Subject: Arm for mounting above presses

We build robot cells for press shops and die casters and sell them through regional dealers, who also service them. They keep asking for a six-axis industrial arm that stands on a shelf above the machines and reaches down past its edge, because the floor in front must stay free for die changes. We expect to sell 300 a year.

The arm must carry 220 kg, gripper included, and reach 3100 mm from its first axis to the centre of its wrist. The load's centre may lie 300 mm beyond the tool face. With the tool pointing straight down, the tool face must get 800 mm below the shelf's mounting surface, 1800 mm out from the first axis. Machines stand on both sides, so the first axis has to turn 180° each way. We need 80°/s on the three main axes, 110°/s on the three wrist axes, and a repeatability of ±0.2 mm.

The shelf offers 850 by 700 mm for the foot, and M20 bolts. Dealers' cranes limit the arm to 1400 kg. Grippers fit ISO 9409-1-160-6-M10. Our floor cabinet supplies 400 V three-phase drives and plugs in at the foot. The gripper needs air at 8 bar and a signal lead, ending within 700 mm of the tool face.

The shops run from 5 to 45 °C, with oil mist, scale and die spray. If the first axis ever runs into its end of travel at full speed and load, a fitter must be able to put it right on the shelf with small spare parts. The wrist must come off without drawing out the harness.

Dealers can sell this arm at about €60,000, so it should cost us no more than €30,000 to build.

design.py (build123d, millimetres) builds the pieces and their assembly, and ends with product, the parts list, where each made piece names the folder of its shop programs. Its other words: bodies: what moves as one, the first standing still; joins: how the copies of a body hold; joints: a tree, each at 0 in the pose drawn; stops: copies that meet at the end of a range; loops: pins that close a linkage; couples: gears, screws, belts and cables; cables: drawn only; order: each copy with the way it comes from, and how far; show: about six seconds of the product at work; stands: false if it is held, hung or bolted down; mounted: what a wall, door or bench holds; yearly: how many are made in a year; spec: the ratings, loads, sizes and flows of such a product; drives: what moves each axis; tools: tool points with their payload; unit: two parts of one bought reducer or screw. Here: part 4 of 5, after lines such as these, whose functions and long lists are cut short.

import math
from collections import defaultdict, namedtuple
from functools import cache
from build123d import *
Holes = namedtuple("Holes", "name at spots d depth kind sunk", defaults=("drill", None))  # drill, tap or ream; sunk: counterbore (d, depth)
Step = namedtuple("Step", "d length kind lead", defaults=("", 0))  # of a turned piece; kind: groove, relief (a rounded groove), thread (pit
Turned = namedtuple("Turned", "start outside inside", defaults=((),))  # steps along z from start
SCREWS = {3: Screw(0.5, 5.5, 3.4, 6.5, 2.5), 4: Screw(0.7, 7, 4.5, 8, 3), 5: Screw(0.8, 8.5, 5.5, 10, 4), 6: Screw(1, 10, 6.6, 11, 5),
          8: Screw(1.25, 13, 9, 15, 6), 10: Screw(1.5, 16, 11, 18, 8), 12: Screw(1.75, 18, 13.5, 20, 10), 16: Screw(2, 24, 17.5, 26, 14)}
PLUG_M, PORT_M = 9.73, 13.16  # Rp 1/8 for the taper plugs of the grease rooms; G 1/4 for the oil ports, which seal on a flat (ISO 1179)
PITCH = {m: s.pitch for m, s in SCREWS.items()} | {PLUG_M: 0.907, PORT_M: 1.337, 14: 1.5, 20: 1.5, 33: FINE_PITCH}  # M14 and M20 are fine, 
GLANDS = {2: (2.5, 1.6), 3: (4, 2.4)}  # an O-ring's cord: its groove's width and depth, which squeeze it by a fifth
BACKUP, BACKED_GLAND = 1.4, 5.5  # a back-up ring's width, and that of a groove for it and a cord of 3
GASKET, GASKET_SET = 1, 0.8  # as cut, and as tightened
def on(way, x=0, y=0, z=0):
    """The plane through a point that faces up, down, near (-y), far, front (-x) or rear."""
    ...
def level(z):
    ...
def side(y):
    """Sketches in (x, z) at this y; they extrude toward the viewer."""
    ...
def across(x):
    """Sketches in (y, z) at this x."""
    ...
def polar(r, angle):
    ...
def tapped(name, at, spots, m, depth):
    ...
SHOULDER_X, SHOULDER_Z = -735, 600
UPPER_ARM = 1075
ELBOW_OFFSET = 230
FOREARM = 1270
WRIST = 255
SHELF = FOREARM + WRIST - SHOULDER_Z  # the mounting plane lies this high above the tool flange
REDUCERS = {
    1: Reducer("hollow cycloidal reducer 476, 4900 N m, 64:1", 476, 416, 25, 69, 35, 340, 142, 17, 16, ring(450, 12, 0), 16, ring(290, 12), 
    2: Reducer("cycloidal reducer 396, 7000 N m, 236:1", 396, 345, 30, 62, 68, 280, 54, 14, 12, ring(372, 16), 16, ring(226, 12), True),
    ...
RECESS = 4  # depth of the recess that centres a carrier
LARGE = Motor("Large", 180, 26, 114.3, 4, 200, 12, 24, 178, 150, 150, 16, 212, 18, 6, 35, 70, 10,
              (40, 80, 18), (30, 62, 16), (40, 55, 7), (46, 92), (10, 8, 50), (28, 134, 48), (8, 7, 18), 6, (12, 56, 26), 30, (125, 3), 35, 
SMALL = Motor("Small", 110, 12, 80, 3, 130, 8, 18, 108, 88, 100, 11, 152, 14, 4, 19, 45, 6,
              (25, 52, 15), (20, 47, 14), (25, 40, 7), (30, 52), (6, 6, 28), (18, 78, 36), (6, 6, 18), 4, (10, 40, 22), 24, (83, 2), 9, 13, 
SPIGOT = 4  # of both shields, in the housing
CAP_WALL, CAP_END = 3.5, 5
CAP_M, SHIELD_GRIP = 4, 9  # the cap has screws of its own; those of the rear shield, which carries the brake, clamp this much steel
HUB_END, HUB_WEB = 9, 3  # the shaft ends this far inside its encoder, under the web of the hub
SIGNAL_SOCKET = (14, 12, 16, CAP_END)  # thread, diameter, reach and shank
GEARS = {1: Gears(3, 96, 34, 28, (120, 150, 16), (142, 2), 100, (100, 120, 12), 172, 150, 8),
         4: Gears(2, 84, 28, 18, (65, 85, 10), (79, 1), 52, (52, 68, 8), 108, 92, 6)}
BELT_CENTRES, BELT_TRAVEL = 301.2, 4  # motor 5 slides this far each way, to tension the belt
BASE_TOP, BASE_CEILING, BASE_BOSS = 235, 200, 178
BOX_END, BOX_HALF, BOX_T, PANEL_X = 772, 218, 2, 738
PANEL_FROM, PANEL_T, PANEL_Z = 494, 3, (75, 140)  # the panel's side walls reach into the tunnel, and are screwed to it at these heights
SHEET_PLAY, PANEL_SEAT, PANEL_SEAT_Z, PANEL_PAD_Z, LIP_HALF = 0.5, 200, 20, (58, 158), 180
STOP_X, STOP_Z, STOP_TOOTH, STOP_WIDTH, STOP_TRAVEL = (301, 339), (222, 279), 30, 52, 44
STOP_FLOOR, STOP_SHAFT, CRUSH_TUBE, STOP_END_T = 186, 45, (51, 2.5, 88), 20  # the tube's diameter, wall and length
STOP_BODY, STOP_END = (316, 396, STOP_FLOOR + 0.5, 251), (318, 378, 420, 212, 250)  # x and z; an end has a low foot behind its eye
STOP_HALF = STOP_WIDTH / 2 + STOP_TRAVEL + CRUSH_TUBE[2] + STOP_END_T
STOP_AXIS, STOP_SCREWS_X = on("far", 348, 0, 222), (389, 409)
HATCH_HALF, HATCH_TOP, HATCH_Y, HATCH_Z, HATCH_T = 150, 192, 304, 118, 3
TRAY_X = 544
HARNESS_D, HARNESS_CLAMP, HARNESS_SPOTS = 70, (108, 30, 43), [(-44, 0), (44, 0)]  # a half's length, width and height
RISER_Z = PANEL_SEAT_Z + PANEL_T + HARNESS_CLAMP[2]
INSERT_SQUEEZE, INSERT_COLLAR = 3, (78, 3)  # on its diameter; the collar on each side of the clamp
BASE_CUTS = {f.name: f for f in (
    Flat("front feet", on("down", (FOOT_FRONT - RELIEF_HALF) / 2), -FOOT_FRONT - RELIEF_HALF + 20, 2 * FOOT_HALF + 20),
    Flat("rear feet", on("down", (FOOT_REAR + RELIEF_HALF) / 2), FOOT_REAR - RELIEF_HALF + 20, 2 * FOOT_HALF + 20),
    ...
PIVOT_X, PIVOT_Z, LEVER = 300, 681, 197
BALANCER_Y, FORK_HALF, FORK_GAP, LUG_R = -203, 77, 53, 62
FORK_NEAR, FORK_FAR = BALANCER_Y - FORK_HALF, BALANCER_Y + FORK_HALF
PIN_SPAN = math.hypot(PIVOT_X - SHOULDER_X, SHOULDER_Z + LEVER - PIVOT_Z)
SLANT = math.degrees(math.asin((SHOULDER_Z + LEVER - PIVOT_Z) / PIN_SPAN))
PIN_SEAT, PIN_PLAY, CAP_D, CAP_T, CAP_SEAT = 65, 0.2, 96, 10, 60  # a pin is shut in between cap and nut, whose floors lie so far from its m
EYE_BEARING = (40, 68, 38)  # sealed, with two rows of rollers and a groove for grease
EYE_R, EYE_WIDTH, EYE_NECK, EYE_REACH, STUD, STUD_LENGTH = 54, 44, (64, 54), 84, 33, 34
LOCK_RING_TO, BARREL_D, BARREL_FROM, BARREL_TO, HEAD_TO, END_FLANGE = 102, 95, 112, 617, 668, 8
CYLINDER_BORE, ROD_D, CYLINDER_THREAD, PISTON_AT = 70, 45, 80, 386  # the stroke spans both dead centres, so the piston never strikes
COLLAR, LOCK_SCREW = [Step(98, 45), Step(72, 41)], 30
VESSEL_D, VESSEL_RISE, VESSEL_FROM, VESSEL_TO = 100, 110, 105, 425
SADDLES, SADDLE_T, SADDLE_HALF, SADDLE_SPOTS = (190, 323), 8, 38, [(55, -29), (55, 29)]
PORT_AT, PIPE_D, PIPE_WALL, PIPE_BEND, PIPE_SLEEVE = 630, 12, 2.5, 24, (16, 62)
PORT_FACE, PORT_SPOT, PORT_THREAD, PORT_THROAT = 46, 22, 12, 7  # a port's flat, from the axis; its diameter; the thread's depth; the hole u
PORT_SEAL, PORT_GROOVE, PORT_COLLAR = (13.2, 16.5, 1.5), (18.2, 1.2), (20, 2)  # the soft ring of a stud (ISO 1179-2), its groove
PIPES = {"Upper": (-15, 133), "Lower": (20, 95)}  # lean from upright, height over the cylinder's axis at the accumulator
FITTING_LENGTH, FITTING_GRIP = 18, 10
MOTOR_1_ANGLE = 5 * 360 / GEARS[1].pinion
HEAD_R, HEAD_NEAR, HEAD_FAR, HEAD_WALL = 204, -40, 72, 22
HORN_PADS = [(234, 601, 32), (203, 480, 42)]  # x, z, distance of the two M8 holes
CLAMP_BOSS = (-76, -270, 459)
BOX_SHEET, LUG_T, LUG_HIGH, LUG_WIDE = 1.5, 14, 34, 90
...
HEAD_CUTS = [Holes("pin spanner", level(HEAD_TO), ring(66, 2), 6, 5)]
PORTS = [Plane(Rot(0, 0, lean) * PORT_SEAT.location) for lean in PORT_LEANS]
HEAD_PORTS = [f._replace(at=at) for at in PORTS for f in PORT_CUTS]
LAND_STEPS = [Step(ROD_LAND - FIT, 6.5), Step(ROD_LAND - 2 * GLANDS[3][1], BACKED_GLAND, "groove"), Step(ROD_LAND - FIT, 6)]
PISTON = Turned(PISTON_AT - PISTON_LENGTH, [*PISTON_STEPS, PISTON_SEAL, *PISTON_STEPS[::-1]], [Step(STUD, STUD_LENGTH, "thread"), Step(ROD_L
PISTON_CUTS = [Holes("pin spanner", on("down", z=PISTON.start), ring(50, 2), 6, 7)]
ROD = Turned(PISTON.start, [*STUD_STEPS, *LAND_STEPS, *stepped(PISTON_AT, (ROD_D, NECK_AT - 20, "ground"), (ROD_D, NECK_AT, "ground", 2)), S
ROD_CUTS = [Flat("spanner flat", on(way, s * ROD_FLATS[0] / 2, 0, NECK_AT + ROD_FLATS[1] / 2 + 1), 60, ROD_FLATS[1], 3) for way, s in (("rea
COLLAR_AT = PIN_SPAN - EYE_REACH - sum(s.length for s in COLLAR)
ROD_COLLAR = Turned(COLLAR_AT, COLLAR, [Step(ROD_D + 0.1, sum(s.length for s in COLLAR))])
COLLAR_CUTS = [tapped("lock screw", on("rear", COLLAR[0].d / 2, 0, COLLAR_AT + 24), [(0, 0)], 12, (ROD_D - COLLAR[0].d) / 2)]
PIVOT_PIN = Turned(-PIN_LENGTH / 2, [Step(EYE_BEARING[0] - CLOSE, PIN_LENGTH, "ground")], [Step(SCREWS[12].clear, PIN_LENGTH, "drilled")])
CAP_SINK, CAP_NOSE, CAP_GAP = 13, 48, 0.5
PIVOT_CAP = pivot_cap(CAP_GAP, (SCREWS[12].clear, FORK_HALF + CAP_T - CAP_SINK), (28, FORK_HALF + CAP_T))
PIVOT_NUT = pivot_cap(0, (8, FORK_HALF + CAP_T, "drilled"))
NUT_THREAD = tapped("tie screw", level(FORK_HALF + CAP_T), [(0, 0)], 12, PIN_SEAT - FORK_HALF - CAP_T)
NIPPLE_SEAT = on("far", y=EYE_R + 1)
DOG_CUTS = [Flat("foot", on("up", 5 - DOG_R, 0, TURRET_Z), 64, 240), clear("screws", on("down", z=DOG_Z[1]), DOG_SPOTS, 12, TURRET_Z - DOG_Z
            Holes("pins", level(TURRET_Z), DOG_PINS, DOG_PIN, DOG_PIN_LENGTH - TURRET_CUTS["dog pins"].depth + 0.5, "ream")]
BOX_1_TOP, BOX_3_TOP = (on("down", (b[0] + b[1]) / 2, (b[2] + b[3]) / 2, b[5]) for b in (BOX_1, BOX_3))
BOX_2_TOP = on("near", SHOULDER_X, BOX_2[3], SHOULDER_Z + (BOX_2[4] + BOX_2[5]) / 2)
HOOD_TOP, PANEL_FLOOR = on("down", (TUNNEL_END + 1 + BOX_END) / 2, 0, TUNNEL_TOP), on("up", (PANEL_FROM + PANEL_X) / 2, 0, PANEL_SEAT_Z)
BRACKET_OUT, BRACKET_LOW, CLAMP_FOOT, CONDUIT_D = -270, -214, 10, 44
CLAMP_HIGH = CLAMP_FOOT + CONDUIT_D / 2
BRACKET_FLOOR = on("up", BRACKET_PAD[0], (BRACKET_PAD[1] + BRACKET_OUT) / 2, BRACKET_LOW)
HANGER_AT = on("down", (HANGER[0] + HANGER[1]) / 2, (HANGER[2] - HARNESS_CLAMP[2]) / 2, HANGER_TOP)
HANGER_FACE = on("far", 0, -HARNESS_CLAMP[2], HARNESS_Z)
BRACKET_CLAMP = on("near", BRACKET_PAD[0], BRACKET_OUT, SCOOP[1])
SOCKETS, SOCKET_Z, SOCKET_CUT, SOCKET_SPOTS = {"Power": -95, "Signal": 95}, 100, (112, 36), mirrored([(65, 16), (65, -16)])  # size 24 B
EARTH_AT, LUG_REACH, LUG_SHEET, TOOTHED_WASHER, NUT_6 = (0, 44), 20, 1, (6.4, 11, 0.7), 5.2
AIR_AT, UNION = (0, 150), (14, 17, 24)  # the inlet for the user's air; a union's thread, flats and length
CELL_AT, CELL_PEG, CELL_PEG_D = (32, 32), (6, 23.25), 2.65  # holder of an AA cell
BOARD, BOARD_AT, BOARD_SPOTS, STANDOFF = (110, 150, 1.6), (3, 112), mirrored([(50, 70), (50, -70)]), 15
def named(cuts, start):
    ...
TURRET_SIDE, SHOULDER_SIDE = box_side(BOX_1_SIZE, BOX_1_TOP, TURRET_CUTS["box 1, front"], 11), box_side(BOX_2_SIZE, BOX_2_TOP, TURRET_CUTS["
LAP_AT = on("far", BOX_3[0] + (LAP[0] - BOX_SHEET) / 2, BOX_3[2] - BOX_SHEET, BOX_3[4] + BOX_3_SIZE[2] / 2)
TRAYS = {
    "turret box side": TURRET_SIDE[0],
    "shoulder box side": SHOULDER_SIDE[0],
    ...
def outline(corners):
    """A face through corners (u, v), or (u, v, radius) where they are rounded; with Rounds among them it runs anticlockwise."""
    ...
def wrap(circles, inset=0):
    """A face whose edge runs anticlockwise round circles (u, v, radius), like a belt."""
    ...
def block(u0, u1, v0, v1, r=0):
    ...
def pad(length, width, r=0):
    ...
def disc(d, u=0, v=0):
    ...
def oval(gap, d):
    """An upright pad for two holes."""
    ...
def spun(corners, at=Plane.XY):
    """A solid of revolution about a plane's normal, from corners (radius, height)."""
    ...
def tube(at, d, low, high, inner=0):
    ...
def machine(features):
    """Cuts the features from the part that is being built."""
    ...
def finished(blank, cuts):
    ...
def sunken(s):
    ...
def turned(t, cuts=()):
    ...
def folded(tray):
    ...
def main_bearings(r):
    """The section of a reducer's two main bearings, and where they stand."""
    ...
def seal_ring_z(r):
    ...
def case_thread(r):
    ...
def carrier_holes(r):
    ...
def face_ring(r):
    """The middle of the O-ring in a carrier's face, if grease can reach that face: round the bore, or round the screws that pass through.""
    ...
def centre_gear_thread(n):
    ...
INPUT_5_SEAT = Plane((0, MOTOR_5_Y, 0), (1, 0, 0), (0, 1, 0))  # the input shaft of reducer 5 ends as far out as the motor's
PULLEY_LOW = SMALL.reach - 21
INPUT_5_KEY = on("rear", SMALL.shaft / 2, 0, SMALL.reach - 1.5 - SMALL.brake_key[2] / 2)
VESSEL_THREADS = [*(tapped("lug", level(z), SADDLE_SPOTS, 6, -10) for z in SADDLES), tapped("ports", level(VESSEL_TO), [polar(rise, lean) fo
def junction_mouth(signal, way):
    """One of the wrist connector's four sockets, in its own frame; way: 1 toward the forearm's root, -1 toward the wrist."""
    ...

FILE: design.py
def make_holder_insert():
    """Larger than its window; each lead is pressed in through a cut from the edge to its hole"""
    with BuildPart() as insert:
        with BuildSketch():
            RectangleRounded(*(size + 1.6 for size in HOLDER_WINDOW), 5.8)
            add([disc(d, x) for x, d in HELD.values()], mode=Mode.SUBTRACT)
        extrude(amount=HOLDER[2])
    return insert.part


def make_clamp_half():
    """The bore runs along y; z = 0 is the half's back."""
    length, width, high = HARNESS_CLAMP
    with BuildPart() as half:
        extrude(pad(length, width, 4), high)
        extrude(side(0) * disc(HARNESS_D, 0, high), width, both=True, mode=Mode.SUBTRACT)
        with Locations(*((u, v, high) for u, v in HARNESS_SPOTS)):
            Hole(SCREWS[8].clear / 2)
    return half.part


def make_harness_insert():
    """A hole for each lead; the cuts by which they are laid in are not drawn"""
    half, (collar, t) = HARNESS_CLAMP[1] / 2, INSERT_COLLAR
    with BuildPart() as insert:
        add([tube(Plane.XY, HARNESS_D + INSERT_SQUEEZE, -half, half), *(tube(level(z), collar, 0, t) for z in (half, -half - t))])
        extrude(Sketch([disc(d, *at) for at, d in LEADS]), half + t, both=True, mode=Mode.SUBTRACT)
    return insert.part


def make_clamp(d):
    high = CLAMP_FOOT + d / 2
    with BuildPart() as clamp:
        with BuildSketch(across(-16)):
            add([disc(d + 10, 0, high), block(-16, 16, 0, high)])
            add([disc(d + 0.4, 0, high), block(-0.32 * d, 0.32 * d, high, 2 * high)], mode=Mode.SUBTRACT)
        extrude(amount=32)
        with Locations((0, 0, 16)):
            CounterBoreHole(SCREWS[8].clear / 2, SCREWS[8].sink / 2, 14.2)
    return clamp.part


PILLAR_THREAD = tapped("clamp screw", level(PILLAR), [(0, 0)], 8, 14)


def make_clamp_pillar():
    return finished(make_hexagon(13, PILLAR, 8, 12), [PILLAR_THREAD])


def make_earth_lug():
    with BuildPart() as lug:
        extrude(wrap([(0, 0, 6), (LUG_REACH - 6, 0, 3.5)]), LUG_SHEET)
        add(tube(on("rear", z=3.6), 7, LUG_REACH - 10, LUG_REACH))
        with Locations((0, 0, LUG_SHEET)):
            Hole(3.2)
    return lug.part


PANEL_THREAD = tapped("screws", on("down"), SOCKET_SPOTS, 4, 8)


def make_panel_socket():
    with BuildPart() as socket:
        extrude(pad(140, 44, 5), 14)
        extrude(pad(SOCKET_CUT[0] + 6, SOCKET_CUT[1] + 6, 5), 28)
        extrude(pad(SOCKET_CUT[0] - 2, SOCKET_CUT[1] - 2, 3), -16)
        extrude(level(28) * outline([(-55, -17), (55, -17), (55, 11), (49, 17), (-55, 17)]), -12, mode=Mode.SUBTRACT)  # keyed by one corner
        machine([PANEL_THREAD])
    return socket.part


def make_board():
    with BuildPart() as board:
        extrude(pad(*BOARD[:2], 3), BOARD[2])
        with Locations(*((u, v, BOARD[2]) for u, v in BOARD_SPOTS)):
            Hole(1.6)
        with Locations(*((CELL_AT[0] + s * CELL_PEG[0], CELL_AT[1] + s * CELL_PEG[1], BOARD[2]) for s in (1, -1))):
            Hole(CELL_PEG_D / 2)
    return board.part


def make_hexagon(flats, height, thread, stud=0):
    """A nut or pillar; with a stud, a plug or pin."""
    with BuildPart() as piece:
        with BuildSketch():
            RegularPolygon(flats / 2, 6, major_radius=False)
        extrude(amount=height)
        add(tube(Plane.XY, thread, -stud, 0) if stud else tube(Plane.XY, thread, 0, height), mode=Mode.ADD if stud else Mode.SUBTRACT)
    return piece.part


def make_screw(m, length):
    with BuildPart() as screw:
        revolve(Plane.XZ * outline([(0, -length), (0.45 * m, -length), (m / 2, 0.05 * m - length), (m / 2, 0), (SCREWS[m].head / 2, 0), (SCREWS[m].head / 2, 0.9 * m),
                                    (SCREWS[m].head / 2 - 0.1 * m, m), (0, m)]), Axis.Z)
        with BuildSketch(level(m)):
            RegularPolygon(SCREWS[m].key / 2, 6, major_radius=False)
        extrude(amount=-0.55 * m, mode=Mode.SUBTRACT)
    return screw.part


def make_key(width, height, length):
    """Form A; the origin lies on the shaft's surface."""
    return Solid.extrude(level(-0.6 * height) * oval(length - width, width), (0, 0, height))


def make_ring(bore, d, width, edge=0.6):
    """A bush, a washer or one ring of a bearing."""
    return turned(Turned(0, [Step(d, width)], [Step(bore, width)])) if edge else tube(Plane.XY, d, 0, width, bore)


def race(size):
    return size[0] + 0.32 * (size[1] - size[0])


def balls(size, play):
    return Pos(0, 0, size[2] / 2) * Solid.make_torus((size[0] + size[1]) / 4, 0.14 * (size[1] - size[0]) + play)


def make_inner_ring(size, grooved=False):
    with BuildPart() as inner:
        add(make_ring(size[0], race(size), size[2]))
        if grooved:
            add(balls(size, 0.1), mode=Mode.SUBTRACT)
    return inner.part


def make_outer_ring(size, grooved=False):
    """With the balls and shields. Where nothing but its groove holds the inner ring, the balls are drawn into it."""
    with BuildPart() as outer:
        add([make_ring(race(size) + 0.6, size[1], size[2]), *([balls(size, 0)] if grooved else [])])
    return outer.part


def make_lip_seal(bore, d, width):
    """The lip is drawn free, into its shaft."""
    r, h = bore / 2, (d - bore) / 2
    section = [(0.9, 0), (1, 0.1), (1, 0.9), (0.9, 1), (0.72, 1), (0.72, 0.3), (0.36, 0.3), (0.36, 0.9), (0.2, 0.9), (-0.12, 0.7), (0.2, 0.28), (0.22, 0)]
    return spun([(r + a * h, b * width) for a, b in section])


def make_o_ring(bore, cord):
    return Solid.make_torus((bore + cord) / 2, cord / 2)


def make_seated_o_ring(seat):
    """A cord of 3, stretched on a shaft that goes into this bore."""
    return make_o_ring(seat - GLANDS[3][1] - 3, 3)


# ================================================================ turned and folded pieces, from their tables
def make_cable_tube(n):
    return turned(TUBES[n], TUBE_CUTS[n])


def make_roll_flange():
    return turned(ROLL_FLANGE, ROLL_CUTS.values())


def make_trunnion():
    return turned(TRUNNION, TRUNNION_CUTS)


def make_tool_flange():
    return turned(TOOL_FLANGE, TOOL_CUTS)


def make_barrel():
    return turned(BARREL, BARREL_CUTS)


def make_barrel_base():
    return turned(BARREL_BASE, BASE_SPANNER)


def make_lock_ring():
    return turned(LOCK_RING, RING_CUTS)


def make_cylinder_head():
    return turned(CYLINDER_HEAD, [*HEAD_CUTS, *HEAD_PORTS])


def make_piston():
    return turned(PISTON, PISTON_CUTS)


def make_piston_rod():
    return turned(ROD, ROD_CUTS)


def make_rod_collar():
    return turned(ROD_COLLAR, COLLAR_CUTS)


def make_pivot_pin():
    return turned(PIVOT_PIN)


def make_pivot_cap():
    return turned(PIVOT_CAP)


def make_pivot_nut():
    return turned(PIVOT_NUT, [NUT_THREAD])


def make_cable_sleeve():
    return turned(CABLE_SLEEVE)


def make_end_washer(m):
    return turned(end_washer(m))


def make_sheet(name):
    return folded(TRAYS[name])


# ================================================================ assembly: where each copy sits, what it moves with, and how it goes in
PLACES, BODIES, JOINS, JOINTS, SCREW_SIZES = defaultdict(list), defaultdict(list, base=[]), [], [], {}
UP, DOWN, OUT = (0, 0, 1), (0, 0, -1), (1, 0, 0)  # in a piece's own frame
FLIP = Rot(180, 0, 0)
SCREW_LENGTHS = (6, 8, 10, 12, 16, 20, 25, 30, 35, 40, 45, 50, 55, 60, 70, 80, 90, 100, 110, 120, 130, 140, 150, 160)


def frame(*parts):
    at = Location()
    for part in parts:
        at *= part.location if isinstance(part, Plane) else part
    return at


def spot(at, *point):
    return [round(v, 3) for v in (at * Pos(*point or (0, 0, 0))).position]


def heading(at, way=UP):
    return [round(v, 6) for v in (at * Pos(*way)).position - at.position]


def fit(name, body, *at):
    """Notes one more copy of a piece, and gives that copy's name."""
    PLACES[name].append(frame(*at))
    BODIES[body].append(f"{name}-{len(PLACES[name])}")
    return BODIES[body][-1]


def put(at, way, travel, *copies):
    return {"put": list(copies), "from": heading(at, way), "travel": travel}


def first(*copies):
    return {"put": list(copies)}


def stretched(name, body, *at):
    """The step that draws a rubber ring over a shaft, into its groove."""
    return {"put": [fit(name, body, *at)], "in_place": "opened"}


def built(name, at, way, travel, *steps):
    """A group that is put together aside and then fitted."""
    return [{"group": name, "steps": list(steps)}, put(at, way, travel, "@" + name)]


def joined(copy, other, how):
    JOINS.append([copy, other, how])
    return copy


def hinge(name, parent, child, at, limits=None):
    JOINTS.append({"name": name, "type": "hinge", "on": parent, "moves": child, "at": spot(at), "axis": heading(at)} | ({"range": list(limits)} if limits else {}))


def screw(body, at, m, length):
    SCREW_SIZES[f"Screw M{m}x{length}"] = m, length
    return fit(f"Screw M{m}x{length}", body, at)


def screws(body, link, f, grip, behind=False, aside=None, reach=1.9):
    """The step that drives screws into the tapped holes f, through so much metal. behind: from the holes' other end; aside: the way by which they are brought up;
    reach: how far they go in at most, in diameters."""
    room = min(f.depth - 1.5 * PITCH[f.d] if f.depth > 0 else -f.depth, reach * f.d)
    length = max(k for k in SCREW_LENGTHS if k <= grip + room)
    seat = frame(Pos(0, 0, f.depth - grip), FLIP) if behind else Pos(0, 0, grip)
    copies, at = [screw(body, frame(link, f.at, Pos(u, v), seat), f.d, length) for u, v in f.spots], frame(link, f.at, seat)
    return {"put": copies, "path": [heading(at, (0, 0, length + 5)), list(aside)]} if aside else put(at, UP, length + 5, *copies)


def dowel(body, link, f, host):
    """The step that presses a dowel into its hole, with its lands along the screws' circle."""
    u, v = f.spots[0]
    at = frame(link, f.at, Pos(u, v, -f.d), Rot(0, 0, math.degrees(math.atan2(v, u))))
    return put(at, UP, f.d + 5, joined(fit(f"Dowel {f.d}x{2 * f.d}", body, at), host, "press"))


def dowels(body, link, cuts, host):
    return [dowel(body, link, f, host) for f in named(cuts, "dowel") if f.depth > 0]


def plugs(body, link, cuts):
    """The steps that close a piece's ports."""
    seats = [frame(link, f.at) for f in cuts.values() if isinstance(f, Holes) and f.d == PLUG_M]
    return [put(at, UP, 20, fit("Taper plug", body, at)) for at in seats]


def bearing(size, at, inner, outer):
    """Both rings; each is given as its body, the copy that it sits on or in, and the join, if it does not float."""
    rings = [fit("Bearing {}x{} {}".format(*size[:2], name), seat[0], at) for name, seat in (("inner", inner), ("outer", outer))]
    JOINS.extend([ring, *seat[1:]] for ring, seat in zip(rings, (inner, outer)) if seat[1:])
    return rings


def lip_seal(size, body, seat, at):
    return joined(fit("Lip seal {}x{}".format(*size), body, at), seat, "press")


def key(size, body, at):
    return put(at, UP, 15, fit("Key {}x{}x{}".format(*size), body, at))


BASE = Pos(0, 0, SHELF)
SHOULDER = BASE * Pos(SHOULDER_X, 0, SHOULDER_Z)
ELBOW = SHOULDER * Pos(-UPPER_ARM, 0, 0)
WRIST_CENTRE = ELBOW * Pos(-ELBOW_OFFSET, 0, -FOREARM)
CYLINDER = frame(BASE, Pos(PIVOT_X, BALANCER_Y, PIVOT_Z), Rot(0, SLANT - 90, 0))
MOTOR_AT = {1: frame(BASE, MOTOR_1_SEAT, FLIP, Rot(0, 0, 180)), 2: frame(BASE, MOTOR_2_SEAT, FLIP), 3: frame(ELBOW, MOTOR_3_SEAT, FLIP, Rot(0, 0, 180)),
            4: frame(ELBOW, MOTOR_4_SEAT, FLIP, Rot(0, 0, -90)), 5: frame(WRIST_CENTRE, MOTOR_5_SEAT, FLIP, Rot(0, 0, 180)), 6: frame(WRIST_CENTRE, MOTOR_6_SEAT, FLIP)}
REDUCER_AT = {1: frame(BASE, REDUCER_1_SEAT), 2: frame(BASE, REDUCER_2_SEAT), 3: frame(ELBOW, REDUCER_3_SEAT), 4: frame(ELBOW, REDUCER_4_SEAT),
              5: frame(WRIST_CENTRE, side(REDUCER_5_Y + REDUCERS[5].flange)), 6: frame(WRIST_CENTRE, REDUCER_6_SEAT)}
HOUSED_IN = {1: "turret", 2: "turret", 3: "elbow", 4: "elbow", 5: "forearm", 6: "wrist"}  # the link that carries motor and reducer case
CARRIER_ON = {1: "base", 2: "upper arm", 3: "upper arm", 4: "forearm", 5: "wrist", 6: "flange"}
SOCKET_TURNS = {1: (180, 0), 2: (-90, 90), 3: (90, 0), 4: (180, 0), 5: (0, -90), 6: (0, -90)}  # of the power and the encoder socket, about their threads
PLUG_D, PLUG_LENGTHS = (SMALL.socket, SIGNAL_SOCKET[1]), (60, 40)  # of the power and the encoder plug in the wrist
DRIVE_PARTS = {}


def socket_frames(n):
    return [frame(MOTOR_AT[n], seat, Rot(0, 0, turn)) for seat, turn in zip(socket_seats(MOTORS[n]), SOCKET_TURNS[n])]


def socket_mouth(n, signal):
    _, d, reach, _ = SIGNAL_SOCKET if signal else power_socket(MOTORS[n])
    return frame(socket_frames(n)[signal], Plane((reach, 0, d / 2 + 1), (0, 0, 1), (1, 0, 0)))


def motor_plugs(n):
    return [put(socket_mouth(n, k), UP, 10, fit(name, HOUSED_IN[n], socket_mouth(n, k))) for k, name in enumerate(("Power plug", "Encoder plug"))]


def motor_steps(n):
    """Servo motor n, up to the key in its shaft."""
    m, at, body, rotor = MOTORS[n], MOTOR_AT[n], HOUSED_IN[n], f"rotor {n}"
    hinge(f"motor {n}", body, rotor, at)
    housing, shield, shaft = fit(f"{m.name} motor housing", body, at), fit(f"{m.name} motor shield", body, at), fit(f"{m.name} motor shaft", rotor, at)
    stator, magnets = joined(fit(f"{m.name} stator", body, at), housing, "glue"), joined(fit(f"{m.name} rotor", rotor, at), shaft, "glue")
    DRIVE_PARTS[n] = [stator, magnets]
    windings = [fit(f"{m.name} winding", body, at, face) for face in (level(stack_top(m)), on("down", z=stack_top(m) - m.stack))]
    brake, encoder = frame(at, on("down", z=brake_face(m))), frame(at, on("down", z=brake_face(m) - m.brake[2]))
    power, signal = socket_frames(n)
    return [first(housing), put(at, DOWN, m.length, stator, *windings), put(at, UP, 20, shield),
            screws(body, at, housing_cuts(m)["front screws"], m.shield - m.tie_m - 1),
            *built(f"armature {n}", at, DOWN, m.length + m.reach + 40, first(shaft), put(at, DOWN, m.length + 130, magnets),
                   put(at, UP, m.reach + 40, *bearing(m.front, frame(at, level(-m.shield - SPIGOT)), (rotor, shaft, "press"), (body, shield, "glue"))),
                   put(at, DOWN, 120, *bearing(m.rear, frame(at, level(rear_face(m) + SPIGOT - m.rear[2])), (rotor, shaft, "press"), (body,)))),
            put(at, DOWN, 120, fit(f"{m.name} rear shield", body, at)), screws(body, at, housing_cuts(m)["rear screws"], SHIELD_GRIP), key(m.brake_key, rotor, frame(at, key_seats(m)[1])),
            put(at, DOWN, 90, fit(f"{m.name} brake", body, brake), fit(f"{m.name} brake disc", rotor, brake)),
            screws(body, at, rear_shield_cuts(m)["brake screws"], m.brake[2] - m.brake_m - 1),
            put(at, DOWN, 40, fit(f"{m.name} encoder", body, encoder), fit(f"{m.name} encoder hub", rotor, encoder)), screws(rotor, at, shaft_cuts(m)[2], HUB_WEB),
            screws(body, brake, encoder_thread(m), 2), put(at, DOWN, 90, fit(f"{m.name} motor cap", body, at)),
            screws(body, at, rear_shield_cuts(m)["cap screws"], CAP_END, reach=1.5),
            put(power, UP, 20, fit(f"{m.name} power socket", body, power)), put(signal, UP, 20, fit("Encoder socket", body, signal)),
            put(at, UP, m.reach + 10, lip_seal(m.seal, body, shield, frame(at, level(m.rise - m.seal[2])))), key(m.key, rotor, frame(at, key_seats(m)[0]))]


def motor(n, link, seat, driver, behind=False):
    """Builds motor n with its pinion or input gear, and bolts it to the tapped holes of its seat."""
    m, at, rotor = MOTORS[n], MOTOR_AT[n], f"rotor {n}"
    steps = motor_steps(n) + motor_plugs(n) if n == 6 else motor_steps(n)  # motor 6 goes in with its leads plugged on
    if driver:  # it reaches into a grease room
        steps += [put(at, UP, m.reach + 5, fit(f"{m.name} motor O-ring", HOUSED_IN[n], at, level(-GLANDS[m.o_ring[1]][1] / 2))), *shaft_end(m, at, rotor, driver)]
    return [*built(f"motor {n}", at, DOWN, 330, *steps), screws(HOUSED_IN[n], link, seat, m.shield, behind)]


def shaft_end(m, at, body, driver):
    """Fits a pinion, pulley or input gear on a keyed shaft; an input gear has a web in place of the washer."""
    washer = [] if "input" in driver else [put(at, UP, 15, fit(f"{m.name} end washer", body, at, level(m.reach + 1)))]
    return [put(at, UP, m.reach + 5, fit(driver, body, at)), *washer, screws(body, at, shaft_cuts(m)[-1], WASHERS[m.end_m][1] + 1)]


def reducer(n):
    """The parts of a bought reducer."""
    r, at, body = REDUCERS[n], REDUCER_AT[n], HOUSED_IN[n]
    return [fit(f"Reducer {n} case", body, at), fit(f"Reducer {n} carrier", CARRIER_ON[n], at), fit(f"Reducer {n} O-ring", body, at, level(seal_ring_z(r))),
            fit(f"Reducer {n} seal", body, at, level(r.front - RECESS - 11)), *(fit(f"Reducer {n} main bearing", body, at, level(z)) for z in main_bearings(r)[1]),
            *([fit(f"Reducer {n} face O-ring", CARRIER_ON[n], at, level(r.front - GLANDS[3][1] / 2))] if face_ring(r) else [])]


def centre_drive(n, link, angle, housing, cuts):
    """Hollow reducer n with the wheel on its centre gear, bolted under its housing."""
    g, body, wheel = GEARS[n], HOUSED_IN[n], f"wheel {n}"
    axis = Pos(cuts["wheel bearing"].at.origin.X, 0, 0)
    at = frame(link, axis, level(WHEEL_Z[n]), Rot(0, 0, angle + 180 / g.wheel))
    hinge(f"centre gear {n}", body, wheel, at)
    gear = fit(f"Wheel {n}", wheel, at)
    return [*built(f"reducer {n}", at, DOWN, 150, first(*reducer(n), fit(f"Reducer {n} centre gear", wheel, at)), put(at, UP, 20, gear),
                   screws(wheel, at, centre_gear_thread(n), g.face - g.m - 4),
                   put(at, UP, 25, *bearing(g.bearing, frame(link, axis, level(ROOF[n])), (wheel, gear, "press"), (body, housing, "glue")))),
            screws(body, link, cuts[f"screws of reducer {n}"], REDUCERS[n].flange),
            put(at, UP, 25, lip_seal(g.seal, body, housing, frame(link, cuts["tube seal"].at, FLIP)))]  # its lip faces the grease


def guard_tube(n, body, link, at, threads, travel):
    """The tube that keeps the harness from the centre gear, and the grease from the harness."""
    at = frame(link, at)
    return [*built(f"tube {n}", at, DOWN, travel, first(fit(f"Cable tube {n}", body, at)), stretched(f"Tube O-ring {n}", body, at, level(TUBE_RING))), screws(body, link, threads, 6)]


def carrier_screws(n, body, grip):
    return screws(body, REDUCER_AT[n], carrier_holes(REDUCERS[n]), grip)


def through_grip(n):
    holes = carrier_holes(REDUCERS[n])
    return holes.depth - holes.sunk[1]


def cover(name, body, link, at, threads, grip, way=DOWN, travel=380):
    return [put(frame(link, at), way, travel, fit(name, body, link, at)), *(screws(body, link, f, grip) for f in threads)]


def sealed_cover(name, body, at, threads):
    """A cover of the wrist, on its gasket."""
    gasket = fit(f"{name.split()[0]} gasket", body, WRIST_CENTRE, at.offset((GASKET_SET - GASKET) / 2))
    return [put(frame(WRIST_CENTRE, at), UP, 40, gasket), *cover(name, body, WRIST_CENTRE, at.offset(GASKET_SET), [threads], COVER_SEAT + GASKET_SET, UP, 40)]


def welded_box(name, top, angle, threads):
    box = fit(name, "turret", BASE, top)
    return [*built(name.lower(), frame(BASE, top), DOWN, 380, first(box), put(frame(BASE, top), UP, 380, joined(fit(f"{name} side", "turret", BASE, angle), box, "weld"))),
            *(screws("turret", BASE, f, BOX_SHEET) for f in threads)]


def buffer(name, body, link, f, size):
    return cover(name, body, link, f.at, [f], size[2] - BUFFER_SINK[f.d], UP, 45)


def conduit_clamp(body, at):
    return [put(at, UP, 30, fit("Conduit clamp", body, at)), screws(body, at, tapped("", Plane.XY, [(0, 0)], 8, 14), 1.8)]


def harness_clamp(body, at, lay):
    """One half on the plane at, the insert with its leads, and the other half. lay: the insert's place and turn."""
    insert, lower, upper = fit("Harness insert", body, lay), fit("Harness clamp half", body, at), fit("Harness clamp half", body, at, level(2 * HARNESS_CLAMP[2]), FLIP)
    return [put(at, UP, 30, lower), put(at, UP, 50, joined(insert, lower, "clamp")), put(at, UP, 50, joined(upper, insert, "clamp"))]


def earth_point(body, link, f):
    """A lug under a screw of its own, on a bare machined face."""
    at = frame(link, f.at)
    return [put(at, UP, 20, fit("Earth lug", body, at)), screws(body, link, f, LUG_SHEET)]


CLAMPS = {"horn": frame(BASE, on("near", HORN_PADS[1][0], FORK_NEAR - 5, HORN_PADS[1][1] - HORN_PADS[1][2] / 2)), "turret": frame(BASE, on("near", *CLAMP_BOSS)),
          "bracket": frame(SHOULDER, BRACKET_CLAMP), "recess": frame(ELBOW, Pos(UPPER_ARM, 0, 0), on("near", *RECESS_BOSS)), "elbow": frame(ELBOW, on("near", *CLAMP_PAD), Rot(0, 0, CLAMP_LEAN))}


EARTH_STUD = frame(BASE, on("front", PANEL_X - PANEL_T, EARTH_AT[0], PANEL_FLOOR.origin.Z + EARTH_AT[1]))
BOARD_FRAME = frame(PANEL_FLOOR, Pos(*BOARD_AT, PANEL_T + STANDOFF), Rot(0, 0, 180))
STUD_LUGS = [frame(EARTH_STUD, level(TOOTHED_WASHER[2] + NUT_6 + k * LUG_SHEET), Rot(0, 0, 90 * k)) for k in range(3)]
AIR_INLET = frame(BASE, on("rear", PANEL_X, AIR_AT[0], PANEL_FLOOR.origin.Z + AIR_AT[1]))


def earth_stud():
    """One nut locks the stud to bare sheet; a second clamps the three lugs on the first."""
    at, t, top = EARTH_STUD, TOOTHED_WASHER[2], frame(STUD_LUGS[-1], level(LUG_SHEET))
    stack = [("Toothed washer", at), ("Nut M6", frame(at, level(t))), *(("Earth lug", lug) for lug in STUD_LUGS), ("Toothed washer", top), ("Nut M6", frame(top, level(t)))]
    return [put(at, DOWN, 30, screw("base", frame(at, level(-PANEL_T), FLIP), 6, 20)), *(put(at, UP, 25, fit(name, "base", place)) for name, place in stack)]


def stop_steps():
    at, inner = frame(BASE, STOP_AXIS), STOP_HALF - STOP_END_T
    JOINTS.append({"name": "stop block", "type": "slide", "on": "base", "moves": "stop", "at": spot(at), "axis": heading(at), "range": [-STOP_TRAVEL, STOP_TRAVEL], "holds_by": "load"})
    steps = [first(fit("Stop shaft", "base", at, level(0.2 - STOP_HALF))), put(at, UP, 2 * STOP_HALF, fit("Stop block", "stop", BASE))]
    for way, start in ((-1, -inner), (1, inner - CRUSH_TUBE[2])):
        end = fit("Stop end", "base", BASE, Pos(0, way * (inner + STOP_END_T / 2)))
        steps += [put(at, (0, 0, way), STOP_HALF, joined(fit("Crush tube", "base", at, level(start)), end, "glue")), put(at, (0, 0, way), 2 * STOP_END_T, end)]
    return [*built("stop", BASE, UP, 80, *steps), screws("base", BASE, BASE_CUTS["stop screws"], STOP_END[3] - STOP_FLOOR)]

def base_steps():
    base, panel = fit("Base", "base", BASE), frame(BASE, PANEL_FLOOR)
    steps = [first(fit("Connector panel", "base", panel))]
    for name, y in SOCKETS.items():
        at = frame(BASE, on("rear", PANEL_X, y, PANEL_FLOOR.origin.Z + SOCKET_Z))
        steps += [put(at, UP, 30, fit(f"{name} socket", "base", at)), screws("base", at, PANEL_THREAD, PANEL_T)]
    steps += [*earth_stud(), put(AIR_INLET, UP, 20, fit("Air union", "base", AIR_INLET)), put(AIR_INLET, DOWN, 20, fit("Nut M14", "base", AIR_INLET, level(-PANEL_T), FLIP))]
    pillars = [frame(panel, Pos(BOARD_AT[0] + u, BOARD_AT[1] + v, PANEL_T)) for u, v in BOARD_SPOTS]
    steps += [put(panel, UP, 20, *(fit("Standoff", "base", at) for at in pillars)), put(panel, DOWN, 15, *(screw("base", frame(at, level(-PANEL_T), FLIP), 3, 8) for at in pillars)),
              put(panel, UP, 20, fit("Battery board", "base", BASE, BOARD_FRAME)), put(panel, UP, 15, *(screw("base", frame(at, level(STANDOFF + BOARD[2])), 3, 8) for at in pillars))]
    return [first(base), *built("panel", BASE, OUT, 90, *steps), screws("base", BASE, BASE_CUTS["tray screws"], PANEL_T),
            *(screws("base", BASE, f, PANEL_T + SHEET_PLAY, True, (120, 0, 150)) for f in named(BASE_CUTS, "panel")), *stop_steps(), *dowels("base", BASE, BASE_CUTS, base),
            *earth_point("base", BASE, BASE_CUTS["earth screw"])]


def turret_steps():
    turret, cuts = fit("Turret", "turret", BASE), TURRET_CUTS
    pins = [joined(fit("Dog pin", "turret", BASE, cuts["dog pins"].at, Pos(u, v, -cuts["dog pins"].depth)), turret, "press") for u, v in DOG_PINS]
    return [*built("turret", BASE, UP, 100, first(turret), *dowels("turret", BASE, cuts, turret), *centre_drive(1, BASE, MOTOR_1_ANGLE, turret, cuts), *motor(1, BASE, cuts["screws of motor 1"], "Pinion 1"),
                   put(BASE, DOWN, 30, *pins), *cover("Stop dog", "turret", BASE, Plane.XY, [cuts["dog screws"]], DOG_CUTS[1].depth - DOG_CUTS[1].sunk[1], DOWN, 50), *buffer("Shoulder buffer", "turret", BASE, cuts["buffer screws"], BUFFER_2),
                   *plugs("turret", BASE, cuts)),
            carrier_screws(1, "base", BASE_TOP - RECESS - BASE_CEILING),
            *guard_tube(1, "base", BASE, level(BASE_CEILING), BASE_CUTS["tube screws"], 450)]


def upper_arm_steps():
    arm, bracket, clamp = fit("Upper arm", "upper arm", SHOULDER), frame(SHOULDER, BRACKET_FLOOR), CLAMPS["bracket"]
    return [*built("upper arm", REDUCER_AT[2], UP, 120, first(arm), *dowels("upper arm", SHOULDER, ARM_CUTS, arm), pivot_nut("upper arm", PIN_SPAN, arm),
                   *buffer("Shoulder buffer", "upper arm", SHOULDER, ARM_CUTS["buffer screws"], BUFFER_2), screws("upper arm", SHOULDER, ARM_CUTS["top screw"], 0),
                   put(REDUCER_AT[2], DOWN, 30, *reducer(2)),
                   screws("upper arm", SHOULDER, ARM_CUTS["screws of carrier 2"], through_grip(2)), *plugs("upper arm", SHOULDER, ARM_CUTS)),
            screws("turret", REDUCER_AT[2], case_thread(REDUCERS[2]), HEAD_FAR - HEAD_NEAR - TURRET_CUTS["screws of reducer 2"].sunk[1]),
            *motor(2, BASE, TURRET_CUTS["screws of motor 2"], "Reducer 2 input gear"),
            *built("bracket", clamp, UP, 150, first(fit("Conduit bracket", "upper arm", bracket)), put(clamp, UP, 30, fit("Conduit clamp", "upper arm", clamp)),
                   put(clamp, UP, 30, screw("upper arm", frame(clamp, level(1.8)), 8, 16)), put(clamp, DOWN, 15, fit("Nut M8", "upper arm", clamp, level(-TRAYS["bracket"].t), FLIP))),
            screws("upper arm", SHOULDER, ARM_CUTS["bracket screws"], TRAYS["bracket"].t)]


def pin_frame(z):
    return frame(CYLINDER, side(0).location * Pos(0, z))


def eye(body, link, z, turn):
    """A rod end with its bearing, whose inner ring belongs to the link that carries the pin; it is screwed on its stud with the nipple upward."""
    at = frame(pin_frame(z), turn)
    casting, nipple = fit("Eye", body, at), frame(at, NIPPLE_SEAT)
    return built(f"{body} eye", at, (-1, 0, 0), 50, first(casting), put(at, UP, 60, *bearing(EYE_BEARING, frame(at, level(-EYE_BEARING[2] / 2)), (link,), (body, casting, "press"))),
                 put(nipple, UP, 15, fit("Grease nipple", body, nipple)))


def pivot_nut(body, z, fork):
    at = pin_frame(z) * FLIP
    return put(at, UP, 70, joined(fit("Pivot nut", body, at), fork, "glue"))


def pivot(body, z):
    at = pin_frame(z)
    return [put(at, UP, 150, fit("Pivot pin", body, at)), put(at, UP, 70, fit("Pivot cap", body, at)),
            screws(body, at * FLIP, NUT_THREAD, FORK_HALF + CAP_T - CAP_SINK + PIN_SEAT, True)]


def sealed_stud(copy, port):
    """The soft ring is squeezed by a fifth when the stud's collar lands on the port's flat."""
    return [put(port, UP, 20, fit("Port seal", "cylinder", port, level((PORT_GROOVE[1] - PORT_SEAL[2]) / 2))), put(port, UP, 20, copy)]


def balancer_steps():
    """The cylinder is built whole on the bench, with both eyes; it is lowered into the forks beside the nuts' noses, pushed on to them, and pinned."""
    at, barrel = CYLINDER, fit("Barrel", "cylinder", CYLINDER)
    head, rod = fit("Cylinder head", "cylinder", at), fit("Piston rod", "rod", at)
    ports, breather = [frame(at, port) for port in PORTS], frame(at, BREATHER)
    head_groove, rod_groove = HEAD_FROM + HEAD_STEPS[0].length, PISTON.start + STUD_LENGTH + LAND_STEPS[0].length  # each back-up ring lies on the side away from the oil
    grooves = [PISTON.start + sum(s.length for s in PISTON.outside[:k]) + 0.1 for k, s in enumerate(PISTON.outside) if sunken(s)]
    steps = [first(barrel), put(at, OUT, 40, *(joined(fit("Saddle", "cylinder", at, level(z)), barrel, "weld") for z in SADDLES)),
             *built("piston", at, UP, 340, first(rod), stretched("Piston back-up ring", "rod", at, level(rod_groove)),
                    stretched("Piston O-ring", "rod", at, level(rod_groove + (BACKUP + BACKED_GLAND) / 2)), put(at, DOWN, 60, fit("Piston", "rod", at)),
                    *(stretched(name, "rod", at, level(z)) for name, z in zip(("Guide ring", "Piston seal", "Guide ring"), grooves))),
             *built("head", at, UP, 400, first(head), put(at, DOWN, 50, joined(fit("Rod seal", "cylinder", at, level(SEAL_AT)), head, "press")),
                    put(at, DOWN, 40, joined(fit("Rod guide", "cylinder", at, level(SEAL_AT - GUIDE[1])), head, "press")),
                    put(at, UP, 15, joined(fit("Rod wiper", "cylinder", at, level(HEAD_TO - ROD_SEAL)), head, "press")),
                    stretched("Cylinder back-up ring", "cylinder", at, level(head_groove + BACKED_GLAND - BACKUP)),
                    stretched("Cylinder O-ring", "cylinder", at, level(head_groove + (BACKED_GLAND - BACKUP) / 2))),
             put(at, DOWN, 30, fit("Barrel base", "cylinder", at)), put(at, DOWN, 60, fit("Lock ring", "cylinder", at)), *eye("cylinder", "turret", 0, Rot(0, 0, 90) * FLIP),
             put(at, UP, 130, fit("Rod collar", "rod", at)), *eye("rod", "upper arm", PIN_SPAN, Rot(0, 0, -90)),
             put(at, OUT, 35, screw("rod", frame(at, on("rear", ROD_D / 2 + LOCK_SCREW, 0, COLLAR_CUTS[0].at.origin.Z)), 12, LOCK_SCREW)),
             put(breather, UP, 15, fit("Breather", "cylinder", breather)),
             *(step for name, port in zip(("Filling valve", "Pressure gauge"), ports[::-1]) for step in sealed_stud(fit(name, "cylinder", port), port))]
    vessel = [first(fit("Accumulator", "cylinder", at))]
    for (name, (lean, rise)), port in zip(PIPES.items(), ports):
        outlet = frame(at, Pos(*polar(rise, lean), VESSEL_TO))
        fitting, other = fit("Pipe fitting", "cylinder", port), fit("Pipe fitting", "cylinder", outlet)
        pipe = fit(f"{name} pipe", "cylinder", at, Rot(0, 0, lean), Pos(PORT_FACE + FITTING_LENGTH - FITTING_GRIP, 0, PORT_AT))
        steps += [*sealed_stud(fitting, port), put(port, UP, 20, joined(joined(pipe, fitting, "crimp"), other, "crimp"))]  # a union nut drives a cutting ring into the pipe
        steps.append(put(at, DOWN, PIPE_SLEEVE[1] + 20, joined(fit("Pipe sleeve", "cylinder", at, Pos(*polar(rise, lean), VESSEL_TO + FITTING_LENGTH + 6)), pipe, "press")))
        vessel += sealed_stud(other, outlet)
    steps += [{"group": "accumulator", "steps": vessel}, {"put": ["@accumulator"], "path": [heading(at, (0, 0, -15)), heading(at, (80, 0, 0))]},
              *(screws("cylinder", at, f, SADDLE_T) for f in VESSEL_THREADS[:2])]
    return [pivot_nut("turret", 0, "Turret-1"), {"group": "balancer", "steps": steps}, {"put": ["@balancer"], "path": [[0, EYE_BEARING[2] / 2 - EYE_WIDTH / 2 - 0.5, 0], heading(at, (220, 0, 0))]},
            *pivot("turret", 0), *pivot("upper arm", PIN_SPAN)]


def elbow_steps():
    housing, cuts, flange = fit("Elbow housing", "elbow", ELBOW), ELBOW_CUTS, REDUCER_AT[4]
    pin, roll = frame(WRIST_CENTRE, ROLL_CUTS["zeroing pin"].at), fit("Roll flange", "forearm", WRIST_CENTRE)
    return [*built("elbow", REDUCER_AT[3], DOWN, 150, first(housing), *dowels("elbow", ELBOW, cuts, housing), put(REDUCER_AT[3], UP, 90, *reducer(3)), screws("elbow", ELBOW, cuts["screws of reducer 3"], REDUCERS[3].flange),
                   *centre_drive(4, ELBOW, 90, housing, cuts), *motor(3, ELBOW, cuts["screws of motor 3"], "Reducer 3 input gear"), *motor(4, ELBOW, cuts["screws of motor 4"], "Pinion 4"),
                   *built("roll flange", flange, UP, 20, first(roll), *dowels("forearm", WRIST_CENTRE, ROLL_CUTS, roll)),
                   carrier_screws(4, "forearm", ROLL_FLANGE_T + RECESS), put(pin, UP, 20, fit("Zeroing pin", "forearm", pin)),
                   *guard_tube(4, "forearm", WRIST_CENTRE, level(ROOT_Z - RECESS), ROLL_CUTS["tube screws"], 180),
                   *plugs("elbow", ELBOW, cuts), *buffer("Elbow buffer", "elbow", ELBOW, cuts["buffer screws"], BUFFER_3),
                   *forearm_steps()),
            carrier_screws(3, "upper arm", BOSS_Y - RECESS - RECESS_FLOOR)]


def wrist_steps():
    """The wrist is built whole on the bench, its leads and their plugs hanging out of the sleeve. It slides into the fork off centre, which leaves them room beside the near cheek."""
    at, cuts, housing = WRIST_CENTRE, WRIST_CUTS, fit("Wrist housing", "wrist", WRIST_CENTRE)
    seat, flange, sleeve = frame(at, on("far", y=TRUNNION_BOSS[1])), frame(at, level(-WRIST)), frame(at, SLEEVE_AT)
    steps = [first(housing), *dowels("wrist", at, cuts, housing), *motor(6, at, cuts["screws of motor 6"], "Reducer 6 input gear", True),
             put(REDUCER_AT[6], UP, 60, *reducer(6)), screws("wrist", at, cuts["screws of reducer 6"], REDUCERS[6].flange),
             *built("flange", at, DOWN, 20, first(fit("Tool flange", "flange", flange)), dowel("flange", flange, TOOL_DOWEL, "Tool flange-1")),
             carrier_screws(6, "flange", FLANGE_T + RECESS - TOOL_CUTS[0].sunk[1]),
             put(sleeve, UP, 40, joined(fit("Cable sleeve", "wrist", sleeve), housing, "glue")),
             put(sleeve, UP, 20, joined(fit("Split grommet", "wrist", sleeve, level(SLEEVE_LENGTH - GROMMET_T)), "Cable sleeve-1", "press")),
             put(seat, DOWN, 30, *bearing(WRIST_BEARING, seat, ("forearm",), ("wrist", housing, "glue"))),
             *sealed_cover("Tail cap", "wrist", level(TAIL_Z), cuts["cap screws"]), *plugs("wrist", at, cuts)]
    return [{"group": "wrist", "steps": steps}, {"put": ["@wrist"], "path": [[0, 12, 0], [0, 0, -330]]}]


def forearm_steps():
    at, cuts, root, shaft, plate = WRIST_CENTRE, FOREARM_CUTS, ROLL_CUTS["forearm screws"], frame(WRIST_CENTRE, INPUT_5_SEAT), MOTOR_AT[5]
    hinge("input shaft 5", "forearm", "pulley 5", shaft)
    forearm = fit("Forearm", "forearm", at)
    halves = [([s for s in root.spots if s[0] * way > 0], [200 * way, 0, 0]) for way in (1, -1)]
    return [*built("forearm", at, DOWN, 60, first(forearm), *dowels("forearm", at, cuts, forearm), put(plate, UP, 50, fit("Motor plate", "forearm", plate)),
                   put(plate, UP, 40, *(fit("Washer M8", "forearm", plate, Pos(u, v, PLATE_T)) for u, v in PLATE_SPOTS)),
                   screws("forearm", at, cuts["plate screws"], PLATE_T + WASHER_8[2]), *motor(5, plate, PLATE_CUTS[1], None, True), *wrist_steps(),
                   *built("reducer 5", shaft, UP, 100, first(*reducer(5), fit("Reducer 5 input shaft", "pulley 5", shaft)), key(SMALL.brake_key, "pulley 5", frame(shaft, INPUT_5_KEY))),
                   screws("forearm", at, cuts["screws of reducer 5"], REDUCERS[5].flange, reach=2.2), screws("wrist", at, WRIST_CUTS["screws of carrier 5"], through_grip(5)),
                   *cover("Trunnion", "forearm", at, on("far", y=FORK_Y[0]), [cuts["trunnion screws"]], TRUNNION_FLANGE[1], DOWN, 60),
                   *shaft_end(SMALL, MOTOR_AT[5], "rotor 5", "Motor pulley"), *shaft_end(SMALL, shaft, "pulley 5", "Reducer pulley"),
                   {"put": [fit("Belt", "forearm", at, FAR_CHEEK, level(MOTOR_5_Y + PULLEY_LOW + 2 - FORK_Y[1]))], "in_place": "wound"},  # laid on slack, then tensioned by sliding the plate before its screws are tightened
                   *sealed_cover("Far cover", "forearm", FAR_CHEEK, cuts["far cover screws"])),
            *({"put": [fit("Washer M10", "forearm", at, root.at, Pos(u, v, ROOT_T)) for u, v in spots], "path": [[0, 0, -3], aside]} for spots, aside in halves),
            *(screws("forearm", at, root._replace(spots=spots), ROOT_T + WASHER_10[2], aside=aside) for spots, aside in halves)]


def twist_clamps():
    """The harness is clamped on both sides of axis 1."""
    high, pillars = HARNESS_CLAMP[2], [frame(BASE, TURRET_CUTS["pillars"].at, Pos(u, v)) for u, v in PILLAR_SPOTS]
    lower, upper = frame(BASE, on("up", TRAY_X, 0, PANEL_SEAT_Z + PANEL_T), Rot(0, 0, 90)), frame(BASE, HANGER_FACE)
    return [*harness_clamp("base", lower, frame(BASE, on("rear", TRAY_X, 0, RISER_Z))), screws("base", BASE, BASE_CUTS["tray clamp"], PANEL_T + 2 * high),
            put(BASE, UP, 30, *(fit("Clamp pillar", "turret", at) for at in pillars)),
            *built("hanger", BASE, UP, 300, first(fit("Harness hanger", "turret", BASE, HANGER_AT)), *harness_clamp("turret", upper, frame(BASE, on("down", z=HARNESS_Z), Rot(0, 0, -90))),
                   put(upper, DOWN, 105, *(screw("turret", frame(upper, Pos(u, v, -HANGER_T), FLIP), 8, 100) for u, v in HARNESS_SPOTS)),
                   put(upper, UP, 20, *(fit("Nut M8", "turret", upper, Pos(u, v, 2 * high)) for u, v in HARNESS_SPOTS))),
            *(screws("turret", at, PILLAR_THREAD, HANGER_T) for at in pillars)]


def junction_frame(signal, way):
    return frame(WRIST_CENTRE, JUNCTION_SEAT, junction_mouth(signal, way))


def closing_steps():
    """The harness is drawn in, plugged, clamped and covered."""
    air, signal = (frame(WRIST_CENTRE, at) for at in OUTLETS.values())
    box, holder = fit("Elbow box", "elbow", ELBOW, BOX_3_TOP), frame(WRIST_CENTRE, HOLDER_SEAT)
    return [*twist_clamps(), *earth_point("upper arm", SHOULDER, ARM_CUTS["earth screw"]),
            put(holder, UP, 60, fit("Cable holder", "forearm", holder), fit("Holder insert", "forearm", holder)), screws("forearm", WRIST_CENTRE, FOREARM_CUTS["holder screws"], HOLDER[2] - HOLDER_SINK),
            *motor_plugs(5), *buffer("Wrist connector", "forearm", WRIST_CENTRE, FOREARM_CUTS["junction screws"], JUNCTION),
            *(put(junction_frame(k, way), UP, 10, fit(name, "forearm", junction_frame(k, way))) for k, name in enumerate(("Power plug", "Encoder plug")) for way in (1, -1)),
            put(air, UP, 20, fit("Air union", "forearm", air)), put(signal, UP, 20, fit("User socket", "forearm", signal, Rot(0, 0, -90))),
            *conduit_clamp("turret", CLAMPS["horn"]), *conduit_clamp("turret", CLAMPS["turret"]), *conduit_clamp("upper arm", CLAMPS["recess"]), *conduit_clamp("elbow", CLAMPS["elbow"]),
            *sealed_cover("Near cover", "forearm", NEAR_CHEEK, FOREARM_CUTS["near cover screws"]),
            *built("elbow box", ELBOW, UP, 380, first(box), put(ELBOW, (-1, -1, 0), 20, joined(fit("Elbow box corner", "elbow", ELBOW, LAP_AT), box, "weld"))),
            *(screws("elbow", ELBOW, f, BOX_SHEET) for f in named(ELBOW_CUTS, "box")), *welded_box("Shoulder box", BOX_2_TOP, SHOULDER_SIDE[1], named(TURRET_CUTS, "box 2")),
            *welded_box("Turret box", BOX_1_TOP, TURRET_SIDE[1], named(TURRET_CUTS, "box 1")), *cover("Hood", "base", BASE, HOOD_TOP, named(BASE_CUTS, "hood"), BOX_T, (1, 0, 0), 300),
            *cover("Hatch", "base", BASE, BASE_CUTS["hatch screws"].at, [BASE_CUTS["hatch screws"]], HATCH_T, UP, 30)]


AXES = {1: ("base", "turret", BASE, (-180, 180)), 2: ("turret", "upper arm", frame(SHOULDER, on("far")), (-70, 90)), 3: ("upper arm", "elbow", frame(ELBOW, on("far")), (-60, 150)),
        4: ("elbow", "forearm", WRIST_CENTRE, (-200, 200)), 5: ("forearm", "wrist", frame(WRIST_CENTRE, on("far")), (-120, 120)), 6: ("wrist", "flange", WRIST_CENTRE * Pos(0, 0, -WRIST), (-360, 360))}
for number, axis in AXES.items():
    hinge(f"axis {number}", *axis)
STROKE = (HEAD_TO - COLLAR_AT, CYLINDER_HEAD.start - PISTON_AT)
hinge("balancer swing", "turret", "cylinder", pin_frame(0), (-1, 12))
JOINTS.append({"name": "balancer stroke", "type": "slide", "on": "cylinder", "moves": "rod", "at": spot(CYLINDER, 0, 0, HEAD_TO), "axis": heading(CYLINDER), "range": list(STROKE)})
ORDER = [*base_steps(), *turret_steps(), *upper_arm_steps(), *balancer_steps(), *elbow_steps(), *closing_steps()]


# ================================================================ harness
def bends(body, link, radius, *corners):
    """Stations (body, point, direction) along straights through the corners, joined by arcs."""
    points = [(link * Pos(*c)).position for c in corners]
    ways = [(b - a).normalized() for a, b in zip(points, points[1:])]
    stations = [(body, points[0], ways[0])]
    for point, come, go in zip(points[1:], ways, ways[1:]):
        back = radius * math.tan(math.radians(come.get_angle(go)) / 2)
        stations += [(body, point - come * back, come), (body, point + go * back, go)]
    stations.append((body, points[-1], ways[-1]))
    return [s for k, s in enumerate(stations) if not k or (s[1] - stations[k - 1][1]).length > 6]


def passing(body, link, point, way):
    return [(body, (link * Pos(*point)).position, Vector(heading(link, way)).normalized())]


def clamped(body, name):
    return [s for x in (16, -16) for s in passing(body, CLAMPS[name], (x, 0, CLAMP_HIGH), (-1, 0, 0))]


def strand(stations, u, v):
    """One cable of a bundle that starts along -x: u across and v up from its middle."""
    shift, come, out = Vector(0, u, v), stations[0][2], []
    for body, point, go in stations:
        shift -= (come + go) * (shift.dot(go) / (1 + come.dot(go)))
        out.append((body, point + shift, go))
        come = go
    return out


def plugged(n, signal):
    """Where a cable ends: in its motor's socket, or in the wrist at the back of its plug."""
    return passing(HOUSED_IN[n], socket_mouth(n, signal), (0, 0, PLUG_LENGTHS[signal] if n > 4 else -8), DOWN)


def held(name, radius, *corners):
    """A lead's way down the forearm's throat and out through the cable holder, and on through the corners."""
    x, at = HELD[name][0], HOLDER_SEAT.origin
    return bends("forearm", WRIST_CENTRE, radius, (x, at.Y + 32, at.Z + 70), (x, at.Y + 32, at.Z), *((x, *c) if len(c) == 2 else c for c in corners))


def at_junction(signal, way, along):
    """The back of a plug in the wrist connector."""
    return passing("forearm", junction_frame(signal, way), (0, 0, PLUG_LENGTHS[signal]), along)


def cable(d, finish, stations):
    return {"d": d, "finish": finish, "through": [[body, [round(v, 1) for v in point], [round(v, 3) for v in way]] for body, point, way in stations]}

POWER_D, ENCODER_D = {LARGE: 14, SMALL: 9}, 6
SOCKET_BACK, SOCKET_HIGH, BOARD_TOP = PANEL_X - 16, PANEL_FLOOR.origin.Z + SOCKET_Z, frame(BOARD_FRAME, level(BOARD[2]))
CLAMP_REACH = HARNESS_CLAMP[1] / 2 + INSERT_COLLAR[1] + 2
RISER_TOP = HARNESS_Z + CLAMP_REACH
RISER = [*bends("base", BASE, 90, (TRAY_X + CLAMP_REACH, 0, RISER_Z), (0, 0, RISER_Z), (0, 0, 200)),
         *(s for z in (HARNESS_Z - CLAMP_REACH, RISER_TOP) for s in passing("turret", BASE, (0, 0, z), UP))]  # twists between its clamps
CONDUIT = [*passing("turret", CLAMPS["horn"], (60, 0, CLAMP_HIGH), (-1, 0, 0)), *clamped("turret", "horn"), *clamped("turret", "turret"),
           *passing("turret", BASE, (-450, -460, 490), (-1, 0, 0.4)), *passing("turret", BASE, (-625, -378, 566), (-0.75, 0.66, 0)),  # the slack for axis 2
           *clamped("upper arm", "bracket"), *passing("upper arm", SHOULDER, (-300, -302, SCOOP[1]), (-1, 0, 0)),
           *clamped("upper arm", "recess"), *passing("upper arm", ELBOW, (-108, -428, -50), (-0.72, 0, -0.69)), *clamped("elbow", "elbow")]  # and for axis 3
TRUNK = [*RISER, *bends("turret", BASE, 68, (0, 0, RISER_TOP), (0, 0, RISER_TOP + 68), (338, -20, RISER_TOP + 68), (338, -317, 459), (270, -317, 459))[1:-1], *CONDUIT,
         *bends("elbow", ELBOW, 56, (-208, -278, -261), (-220, -278, -330), (-50, -170, -304), (-50, -60, -300))[1:]]
ROLL = [*passing("elbow", ELBOW, (-50, 10, -226), UP), *passing("elbow", ELBOW, (-140, 5, -112), (-1, 0, 0)), *passing("elbow", ELBOW, (-ELBOW_OFFSET, 0, MOTOR_4_Z + 4), DOWN),
        *passing("forearm", WRIST_CENTRE, (0, 0, ROOT_Z - 14), DOWN), *passing("forearm", WRIST_CENTRE, (0, 0, 640), DOWN)]  # twists in the tube of axis 4
# For each motor: the bundle that its power and encoder cables lie in, their places in it, and their ways from there to its sockets.
BUNDLES = {1: RISER, 2: RISER, 3: TRUNK, 4: TRUNK, 5: TRUNK + ROLL, 6: TRUNK + ROLL}
LAY = {1: ((23.5, 0), (19, 12)), 2: ((0, -24), (12, -20)), 3: ((0, -8.5), (-9, 7)), 4: ((-10.5, -1.5), (9, 7)), 5: ((10.5, -1.5), (-3.5, 12)), 6: ((0, 4), (3.5, 12))}
EARTH_LAY, AIR_LAY, SIGNAL_LAY = (-11.5, -10.5), (11.5, -10.5), (11, 14)
EARTH_D, EARTH_Z = 5, PANEL_SEAT_Z + EARTH_AT[1]
LEADS = [*((at, d) for n, m in MOTORS.items() for at, d in zip(LAY[n], (POWER_D[m], ENCODER_D))), (EARTH_LAY, EARTH_D), (AIR_LAY, HELD["air"][1]), (SIGNAL_LAY, HELD["signal"][1])]
COVER_Y, HOLDER_Z = FORK_Y[0] - 13, HOLDER_SEAT.origin.Z  # the cables' plane under the near cover


def rising(n, signal, radius, rise, *corners):
    """A lead's way from the upper harness clamp."""
    y, x = LAY[n][signal]
    return bends("turret", BASE, radius, (x, y, RISER_TOP), (x, y, RISER_TOP + rise), *corners)[1:]


BRANCHES = {
    1: (rising(1, 0, 44, 44, (12.5, 155.6, 535), (12.5, 155.6, 600)), rising(1, 1, 24, 26, (30, 96, 505), (30, 96, 700), (30, 117.6, 771), (80, 117.6, 771))),
    2: (rising(2, 0, 44, 48, (-470, 0, 490), (-470, 118, 490), (-630, 118, 490), (-630, 293.5, 490), (-630, 293.5, 545)),
        rising(2, 1, 30, 31, (-470, 14, 504), (-470, 130, 504), (-650, 130, 490), (-650, 413, 490), (-735, 413, 490), (-735, 413, 530))),
    3: (bends("elbow", ELBOW, 50, (-60, 40, -300), (-105, 161.5, -300), (-105, 161.5, -80)),
        bends("elbow", ELBOW, 30, (-40, 40, -296), (-80, 281, -250), (-80, 281, 38), (-30, 281, 38))),
    4: (bends("elbow", ELBOW, 32, (-56, 40, -286), (-100, 215, -250), (-230, 215, -170), (-230, 179, -110), (-230, 179, -85)),
        bends("elbow", ELBOW, 24, (-46, 40, -284), (-100, 240, -236), (-260, 240, -150), (-260, 200, 55), (-260, 150, 55))),
    5: (held("power 5", 28, (COVER_Y, HOLDER_Z), (-67, COVER_Y, BELT_CENTRES), (-67, -112, BELT_CENTRES))[:-1], held("encoder 5", 19, (-127, HOLDER_Z), (-127, 340))[:-1]),
    6: tuple(held(name, radius, (COVER_Y, HOLDER_Z), (COVER_Y, 330)) + at_junction(k, 1, DOWN) for k, (name, radius) in enumerate((("power 6", 28), ("encoder 6", 22))))}
